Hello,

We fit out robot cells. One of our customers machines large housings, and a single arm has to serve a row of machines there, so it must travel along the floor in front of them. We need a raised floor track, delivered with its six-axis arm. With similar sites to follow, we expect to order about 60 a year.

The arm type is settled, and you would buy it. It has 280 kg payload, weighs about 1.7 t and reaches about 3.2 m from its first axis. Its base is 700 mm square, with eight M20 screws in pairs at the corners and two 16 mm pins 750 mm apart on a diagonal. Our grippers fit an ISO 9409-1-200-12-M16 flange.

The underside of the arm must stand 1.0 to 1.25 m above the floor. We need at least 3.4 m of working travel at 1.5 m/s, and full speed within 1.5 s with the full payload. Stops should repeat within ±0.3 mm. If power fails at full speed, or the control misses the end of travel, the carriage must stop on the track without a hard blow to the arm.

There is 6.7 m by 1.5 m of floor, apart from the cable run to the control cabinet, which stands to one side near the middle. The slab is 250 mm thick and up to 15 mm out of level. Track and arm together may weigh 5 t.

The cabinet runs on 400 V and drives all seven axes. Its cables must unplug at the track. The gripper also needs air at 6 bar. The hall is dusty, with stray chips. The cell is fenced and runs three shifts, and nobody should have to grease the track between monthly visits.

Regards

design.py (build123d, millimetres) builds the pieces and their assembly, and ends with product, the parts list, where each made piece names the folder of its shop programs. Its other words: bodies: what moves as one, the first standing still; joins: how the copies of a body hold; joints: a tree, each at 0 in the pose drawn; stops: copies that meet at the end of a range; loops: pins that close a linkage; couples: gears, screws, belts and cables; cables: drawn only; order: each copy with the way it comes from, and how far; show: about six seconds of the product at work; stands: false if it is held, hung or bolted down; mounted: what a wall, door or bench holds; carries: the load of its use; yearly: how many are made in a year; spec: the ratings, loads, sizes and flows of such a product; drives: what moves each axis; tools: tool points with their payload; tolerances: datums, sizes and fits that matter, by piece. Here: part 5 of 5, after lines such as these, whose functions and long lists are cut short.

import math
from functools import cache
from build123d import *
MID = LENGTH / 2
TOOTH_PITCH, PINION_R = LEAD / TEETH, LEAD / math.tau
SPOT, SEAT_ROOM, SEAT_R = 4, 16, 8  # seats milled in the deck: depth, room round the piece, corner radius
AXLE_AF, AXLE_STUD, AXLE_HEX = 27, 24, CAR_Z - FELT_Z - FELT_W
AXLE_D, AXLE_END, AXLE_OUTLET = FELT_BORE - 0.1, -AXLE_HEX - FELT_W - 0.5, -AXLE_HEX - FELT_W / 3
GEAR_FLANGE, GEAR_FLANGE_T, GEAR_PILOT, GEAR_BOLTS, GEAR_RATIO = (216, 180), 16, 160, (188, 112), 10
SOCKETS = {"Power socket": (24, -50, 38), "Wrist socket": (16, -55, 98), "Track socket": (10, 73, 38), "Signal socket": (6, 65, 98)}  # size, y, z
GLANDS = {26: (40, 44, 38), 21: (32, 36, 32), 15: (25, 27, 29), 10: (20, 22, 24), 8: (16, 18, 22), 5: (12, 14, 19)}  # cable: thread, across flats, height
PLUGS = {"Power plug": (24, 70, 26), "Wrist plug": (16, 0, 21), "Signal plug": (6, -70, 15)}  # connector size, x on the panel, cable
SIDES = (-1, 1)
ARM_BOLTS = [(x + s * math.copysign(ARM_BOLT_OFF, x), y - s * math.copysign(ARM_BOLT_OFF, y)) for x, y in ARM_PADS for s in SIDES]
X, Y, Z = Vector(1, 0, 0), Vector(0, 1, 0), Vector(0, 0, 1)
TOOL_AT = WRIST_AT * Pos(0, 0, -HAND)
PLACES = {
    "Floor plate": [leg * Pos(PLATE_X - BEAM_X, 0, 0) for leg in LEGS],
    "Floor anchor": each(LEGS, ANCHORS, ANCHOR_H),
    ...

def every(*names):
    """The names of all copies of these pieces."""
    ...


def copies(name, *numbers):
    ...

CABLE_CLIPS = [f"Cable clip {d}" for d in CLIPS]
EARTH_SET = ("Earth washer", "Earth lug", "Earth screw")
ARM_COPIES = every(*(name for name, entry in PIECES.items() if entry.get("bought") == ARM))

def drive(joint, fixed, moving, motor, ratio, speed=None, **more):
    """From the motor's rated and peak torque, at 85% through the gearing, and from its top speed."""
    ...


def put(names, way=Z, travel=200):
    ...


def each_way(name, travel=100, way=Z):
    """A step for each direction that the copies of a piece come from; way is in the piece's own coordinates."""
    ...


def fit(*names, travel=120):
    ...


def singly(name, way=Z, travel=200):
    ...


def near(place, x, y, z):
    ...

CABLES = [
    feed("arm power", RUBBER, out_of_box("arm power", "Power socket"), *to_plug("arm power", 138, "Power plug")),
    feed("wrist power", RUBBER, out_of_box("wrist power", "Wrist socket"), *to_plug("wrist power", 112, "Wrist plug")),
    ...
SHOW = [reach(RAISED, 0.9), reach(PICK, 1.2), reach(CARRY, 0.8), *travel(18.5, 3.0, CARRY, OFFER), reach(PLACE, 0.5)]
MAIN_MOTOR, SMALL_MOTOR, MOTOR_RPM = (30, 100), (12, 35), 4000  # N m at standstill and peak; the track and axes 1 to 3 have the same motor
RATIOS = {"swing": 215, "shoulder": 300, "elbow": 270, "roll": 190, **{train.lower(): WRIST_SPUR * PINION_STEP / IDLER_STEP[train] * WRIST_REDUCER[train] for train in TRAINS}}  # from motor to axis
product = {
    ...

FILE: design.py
    "drives": [
        drive("track", "Track motor-1", "Track motor rotor-1", MAIN_MOTOR, GEAR_RATIO * 1000 / PINION_R, 1500),
        drive("axis 1", "Arm motor-1", "Arm motor rotor-1", MAIN_MOTOR, RATIOS["swing"]),
        # With 280 kg at full reach the rod passes the forearm's moment to axis 3 (6.6 kN m after the counterweight); axis 2 holds 7.6 kN m, which is 25 N m at its motor
        drive("axis 2", "Arm motor-2", "Arm motor rotor-2", MAIN_MOTOR, RATIOS["shoulder"]),
        drive("axis 3", "Arm motor-3", "Arm motor rotor-3", MAIN_MOTOR, RATIOS["elbow"], **{"with": "axis 2"}),
        drive("axis 4", "Wrist motor-1", "Wrist motor rotor-1", SMALL_MOTOR, RATIOS["roll"]),
        drive("axis 5", "Wrist motor-2", "Wrist motor rotor-2", SMALL_MOTOR, RATIOS["pitch"], **{"with": "axis 4"}),
        drive("axis 6", "Wrist motor-3", "Wrist motor rotor-3", SMALL_MOTOR, RATIOS["twist"], **{"with": "axis 5"}),
    ],
    "tools": [{"on": "Tool flange-1", "at": TOOL_AT.position, "payload_kg": 280}],
    # The robot's controller, in its own cabinet, feeds the box's four sockets from 400 V three-phase through its isolator and a 32 A breaker; each amplifier limits its motor's current.
    #   The sockets differ in size, so no plug fits another's. Three plugs of the same sizes connect the arm. Of each pair, the half on the cabinet's side has the finger-safe female contacts.
    # Power socket, 18 poles of 40 A: the motors of axes 1 to 3, each 20 A rated and 80 A peak on two poles a phase (cable of 26, 18 x 2.5 mm2 and earth).
    # Wrist socket, 9 poles of 40 A and 12 of 10 A: the three wrist motors, 8 A rated and 40 A peak, and the arm's six brakes, 24 V 1.5 A each (cable of 21).
    # Track socket, 6 poles of 40 A and 12 of 10 A: the track motor, 20 A rated and 80 A peak on two poles a phase, from the auxiliary-axis amplifier, and its brake from that
    #   amplifier's fused 24 V 1.5 A output (cable of 15, 4 x 4 + 2 x 1 mm2); the pump and its level switch, 24 V 1.3 A behind a 2 A fuse (8).
    # Signal socket, 50 poles: the arm's six encoders (15) and the track's (10), 5 V 0.3 A each, on four wires to the serial feedback inputs; the home switch,
    #   two slow-down and two overtravel switches (5), 24 V 0.1 A, to one digital and four safety inputs.
    # Earth bar: 10 mm2 from the cabinet, and 10 mm2 on to the frame and to the carriage, each on a bared face and a screw of its own. Each motor cable has an earth core
    #   on its socket's earth contact; the galvanised trays are earthed through the box.
    # The track works inside a fence. The cell's stop buttons, gate switches and both overtravel switches lie in the cabinet's two-channel stop circuit: it brakes all seven axes,
    #   opens both drive contactors and lets the spring brakes close. The motors have no fans. The blue hose brings 6 bar air for the tool.
    "cables": CABLES,
    # Every screw on the carriage, and those of rails and racks, goes in with medium thread locker. Cables are laid and clamped before the duct's lids and the covers go on.
    "order": [
        *(step for trestle, foot in zip(every("Trestle"), every("Trestle foot")) for step in ({"group": f"welded {trestle}", "steps": [put([foot]), put([trestle])]}, put([f"@welded {trestle}"]))),
        *fit("Trestle anchor", "Trestle washer", "Trestle nut", travel=200),
        *fit("Tee tray"), *singly("Tray"), *fit("Splice plate"),
        {"group": "side tray", "steps": [
            put(["Side tray-1"]), *fit("Socket box", "Socket box screw"), *(step for name in SOCKETS for step in each_way(name, 60, -X)), *fit("Socket screw", *(f"Gland {size}" for size in GLANDS), "Hose clip", "Hose clip screw"),
            *(put(copies(name, 3, 4, 5)) for name in EARTH_SET), *fit("Socket lid", "Socket lid screw")]},
        put(["@side tray"]), *fit("Tray screw", "Tray nut"), put(every("Tee angle")), *fit("Splice screw", "Splice nut", travel=14),
        *fit("Floor plate", "Floor anchor", "Inner anchor", "Anchor washer", "Anchor nut"),
        {"group": "frame", "steps": [
            put(["Rack beam-1", "Switch beam-1"]), put(every("Cross member"), Z, 300), put(every("Leg"), -Z), put(every("Cross brace"), -Z, 450), put(every("Long brace"), -Z, 450), put(every("Foot"), -Z),
            put(every("Gusset")[::2], -Z), put(every("Gusset")[1::2], -Z), *fit("Leg tab", "Beam cap", "Rail pad"), put(every("Rack seat"), X, 100), *fit("Levelling nut", "Levelling screw")]},
        put(["@frame"], Z, 300),
        *fit("Foot stud", "Foot washer", "Foot nut", "Rail", "Rail screw", "Rail clamp", "Clamp screw", "Rail cap"),
        # Each rack is clamped to the shoulder and set to its neighbour with a companion rack; then it is screwed down, and its dowel holes are drilled and reamed
        *singly("Rack"), *fit("Rack screw", "Rack dowel"),
        *fit("Cable ladder", travel=900), *fit("Ladder screw", "Ladder nut"),
        put(["Duct floor-1"], -Y, MID), put(["Chain floor-1"], Y, MID),
        *fit("Floor screw", "Floor grommet", "Duct", "Riser duct", "Duct grommet", "Duct screw", "Ladder head screw", "Ladder head nut", "Duct lid", "Lid screw", "Chain guide", "Guide screw", "Switch plate", "Switch plate screw"), put(every("Switch"), -X, 80), *fit("Switch screw"),
        put(copies("Guide block", 3, 6), -Y, 2000), put(copies("Guide block", 2, 5), -Y, 1500), put(copies("Guide block", 1, 4), -Y, 1000),
        {"group": "carriage", "steps": [
            put(["Carriage-1"]), put(every("Switch cam"), -Z), *fit("Cam screw"), put(every("Pinion guard"), -Z), *fit("Guard screw"), put(["Manifold-1"], -Z), *fit("Manifold screw"), put(["Felt axle-1"], -Z), *fit("Grease fitting", travel=30), put(["Felt pinion-1"], -Z), *fit("Felt washer", "Felt screw")]},
        # The carriage is lowered beside its place, and drawn across until its shoulders lie on the rack side's blocks
        {"put": ["@carriage"], "path": [[9.5, 0, 0], [0, 0, 300]]},
        *fit("Block screw", "Arm pad", "Arm pad screw", "Arm dowel"),
        {"group": "drive", "steps": [
            put(["Reducer plate-1"]), put(every("Reducer case", "Reducer output", "Reducer input"), Z, 250), *fit("Reducer screw", travel=400), put(["Pinion dowel-1"], -Z), put(["Pinion-1"], -Z), *fit("Pinion screw")]},
        {"put": ["@drive"], "path": [[6, 0, 0], [0, 0, SPOT + 0.5], [6, 0, 0], [0, 0, 300]]},
        *fit("Reducer plate washer", "Reducer plate screw", "Adjuster", "Adjuster screw", "Mesh nut", "Mesh screw"),
        {"group": "motor", "steps": [put(every("Track motor", "Track motor cap", "Track motor rotor")), *each_way("Motor key", 100, X)]},
        put(["@motor"], -Y), *fit("Motor screw", travel=300), *fit("Hub screw", "Reducer plug"),
        *fit("Pump stand", "Stand screw"), put(every("Pump tank", "Pump body"), X), *fit("Pump screw"), *(put(copies(name, k), way, 120) for name in EARTH_SET for k, way in ((1, Z), (2, X))),
        *fit("Junction box", "Box screw", *CABLE_CLIPS, "Clip screw", "Chain bracket", "Bracket screw"),
        put(every("Chain inner link", "Chain outer link", "Chain fixed end", "Chain moving end"), Z, 600), *fit("Chain floor screw", "Chain top screw"),
        *fit("End plate", "End washer", "End screw"), *fit("Buffer", travel=60), *fit("Buffer washer", "Buffer nut"), *each_way("Cover angle", 60, X), *fit("Angle screw"),
        *(step for s in (0, 1) for step in (
            {"group": f"covers {s + 1}", "steps": [put([f"Cover strap-{s + 1}"]), *(put([cover]) for cover in copies("Guide cover", 2 * s + 1, 2 * s + 2)), put(every("Strap screw")[4 * s:4 * s + 4])]},
            put([f"@covers {s + 1}"], X * SIDES[s]))),
        *fit("Cover screw", "Cover top screw"),
        put(ARM_COPIES, Z, 500),
        *({"put": [copy for copy, (x, _) in zip(every(name), ARM_BOLTS) if s * x > 0], "path": [[0, 0, 90], [s * 500, 0, 0]]} for name in ("Arm washer", "Arm screw") for s in SIDES),
        put(every(*PLUGS), Y, 60), *fit("Plug screw", travel=150),
    ],
    "show": SHOW,
    "carries": [{"on": ["Carriage-1"], "newtons": 25000}],
    "stands": False,
    "mounted": every("Floor plate", "Floor anchor", "Inner anchor", "Trestle anchor"),  # the trestles' feet lie on the slab too
    "spec": {
        "grams": 3900000,  # estimated: 2200 kg of track and a 1700 kg arm
        "volts": 400,
        "mates": [["Tool flange-1", "PCD 200"]],
        "flows": [{"of": "grease", "bar": 10, "bore": 2.5, "in": near(PLACES["Felt axle"][0], 0, AXLE_AF / 2 - 1, -AXLE_HEX / 2), "out": near(PLACES["Felt axle"][0], 0, AXLE_D / 2 - 1, AXLE_OUTLET)}],
    },
}
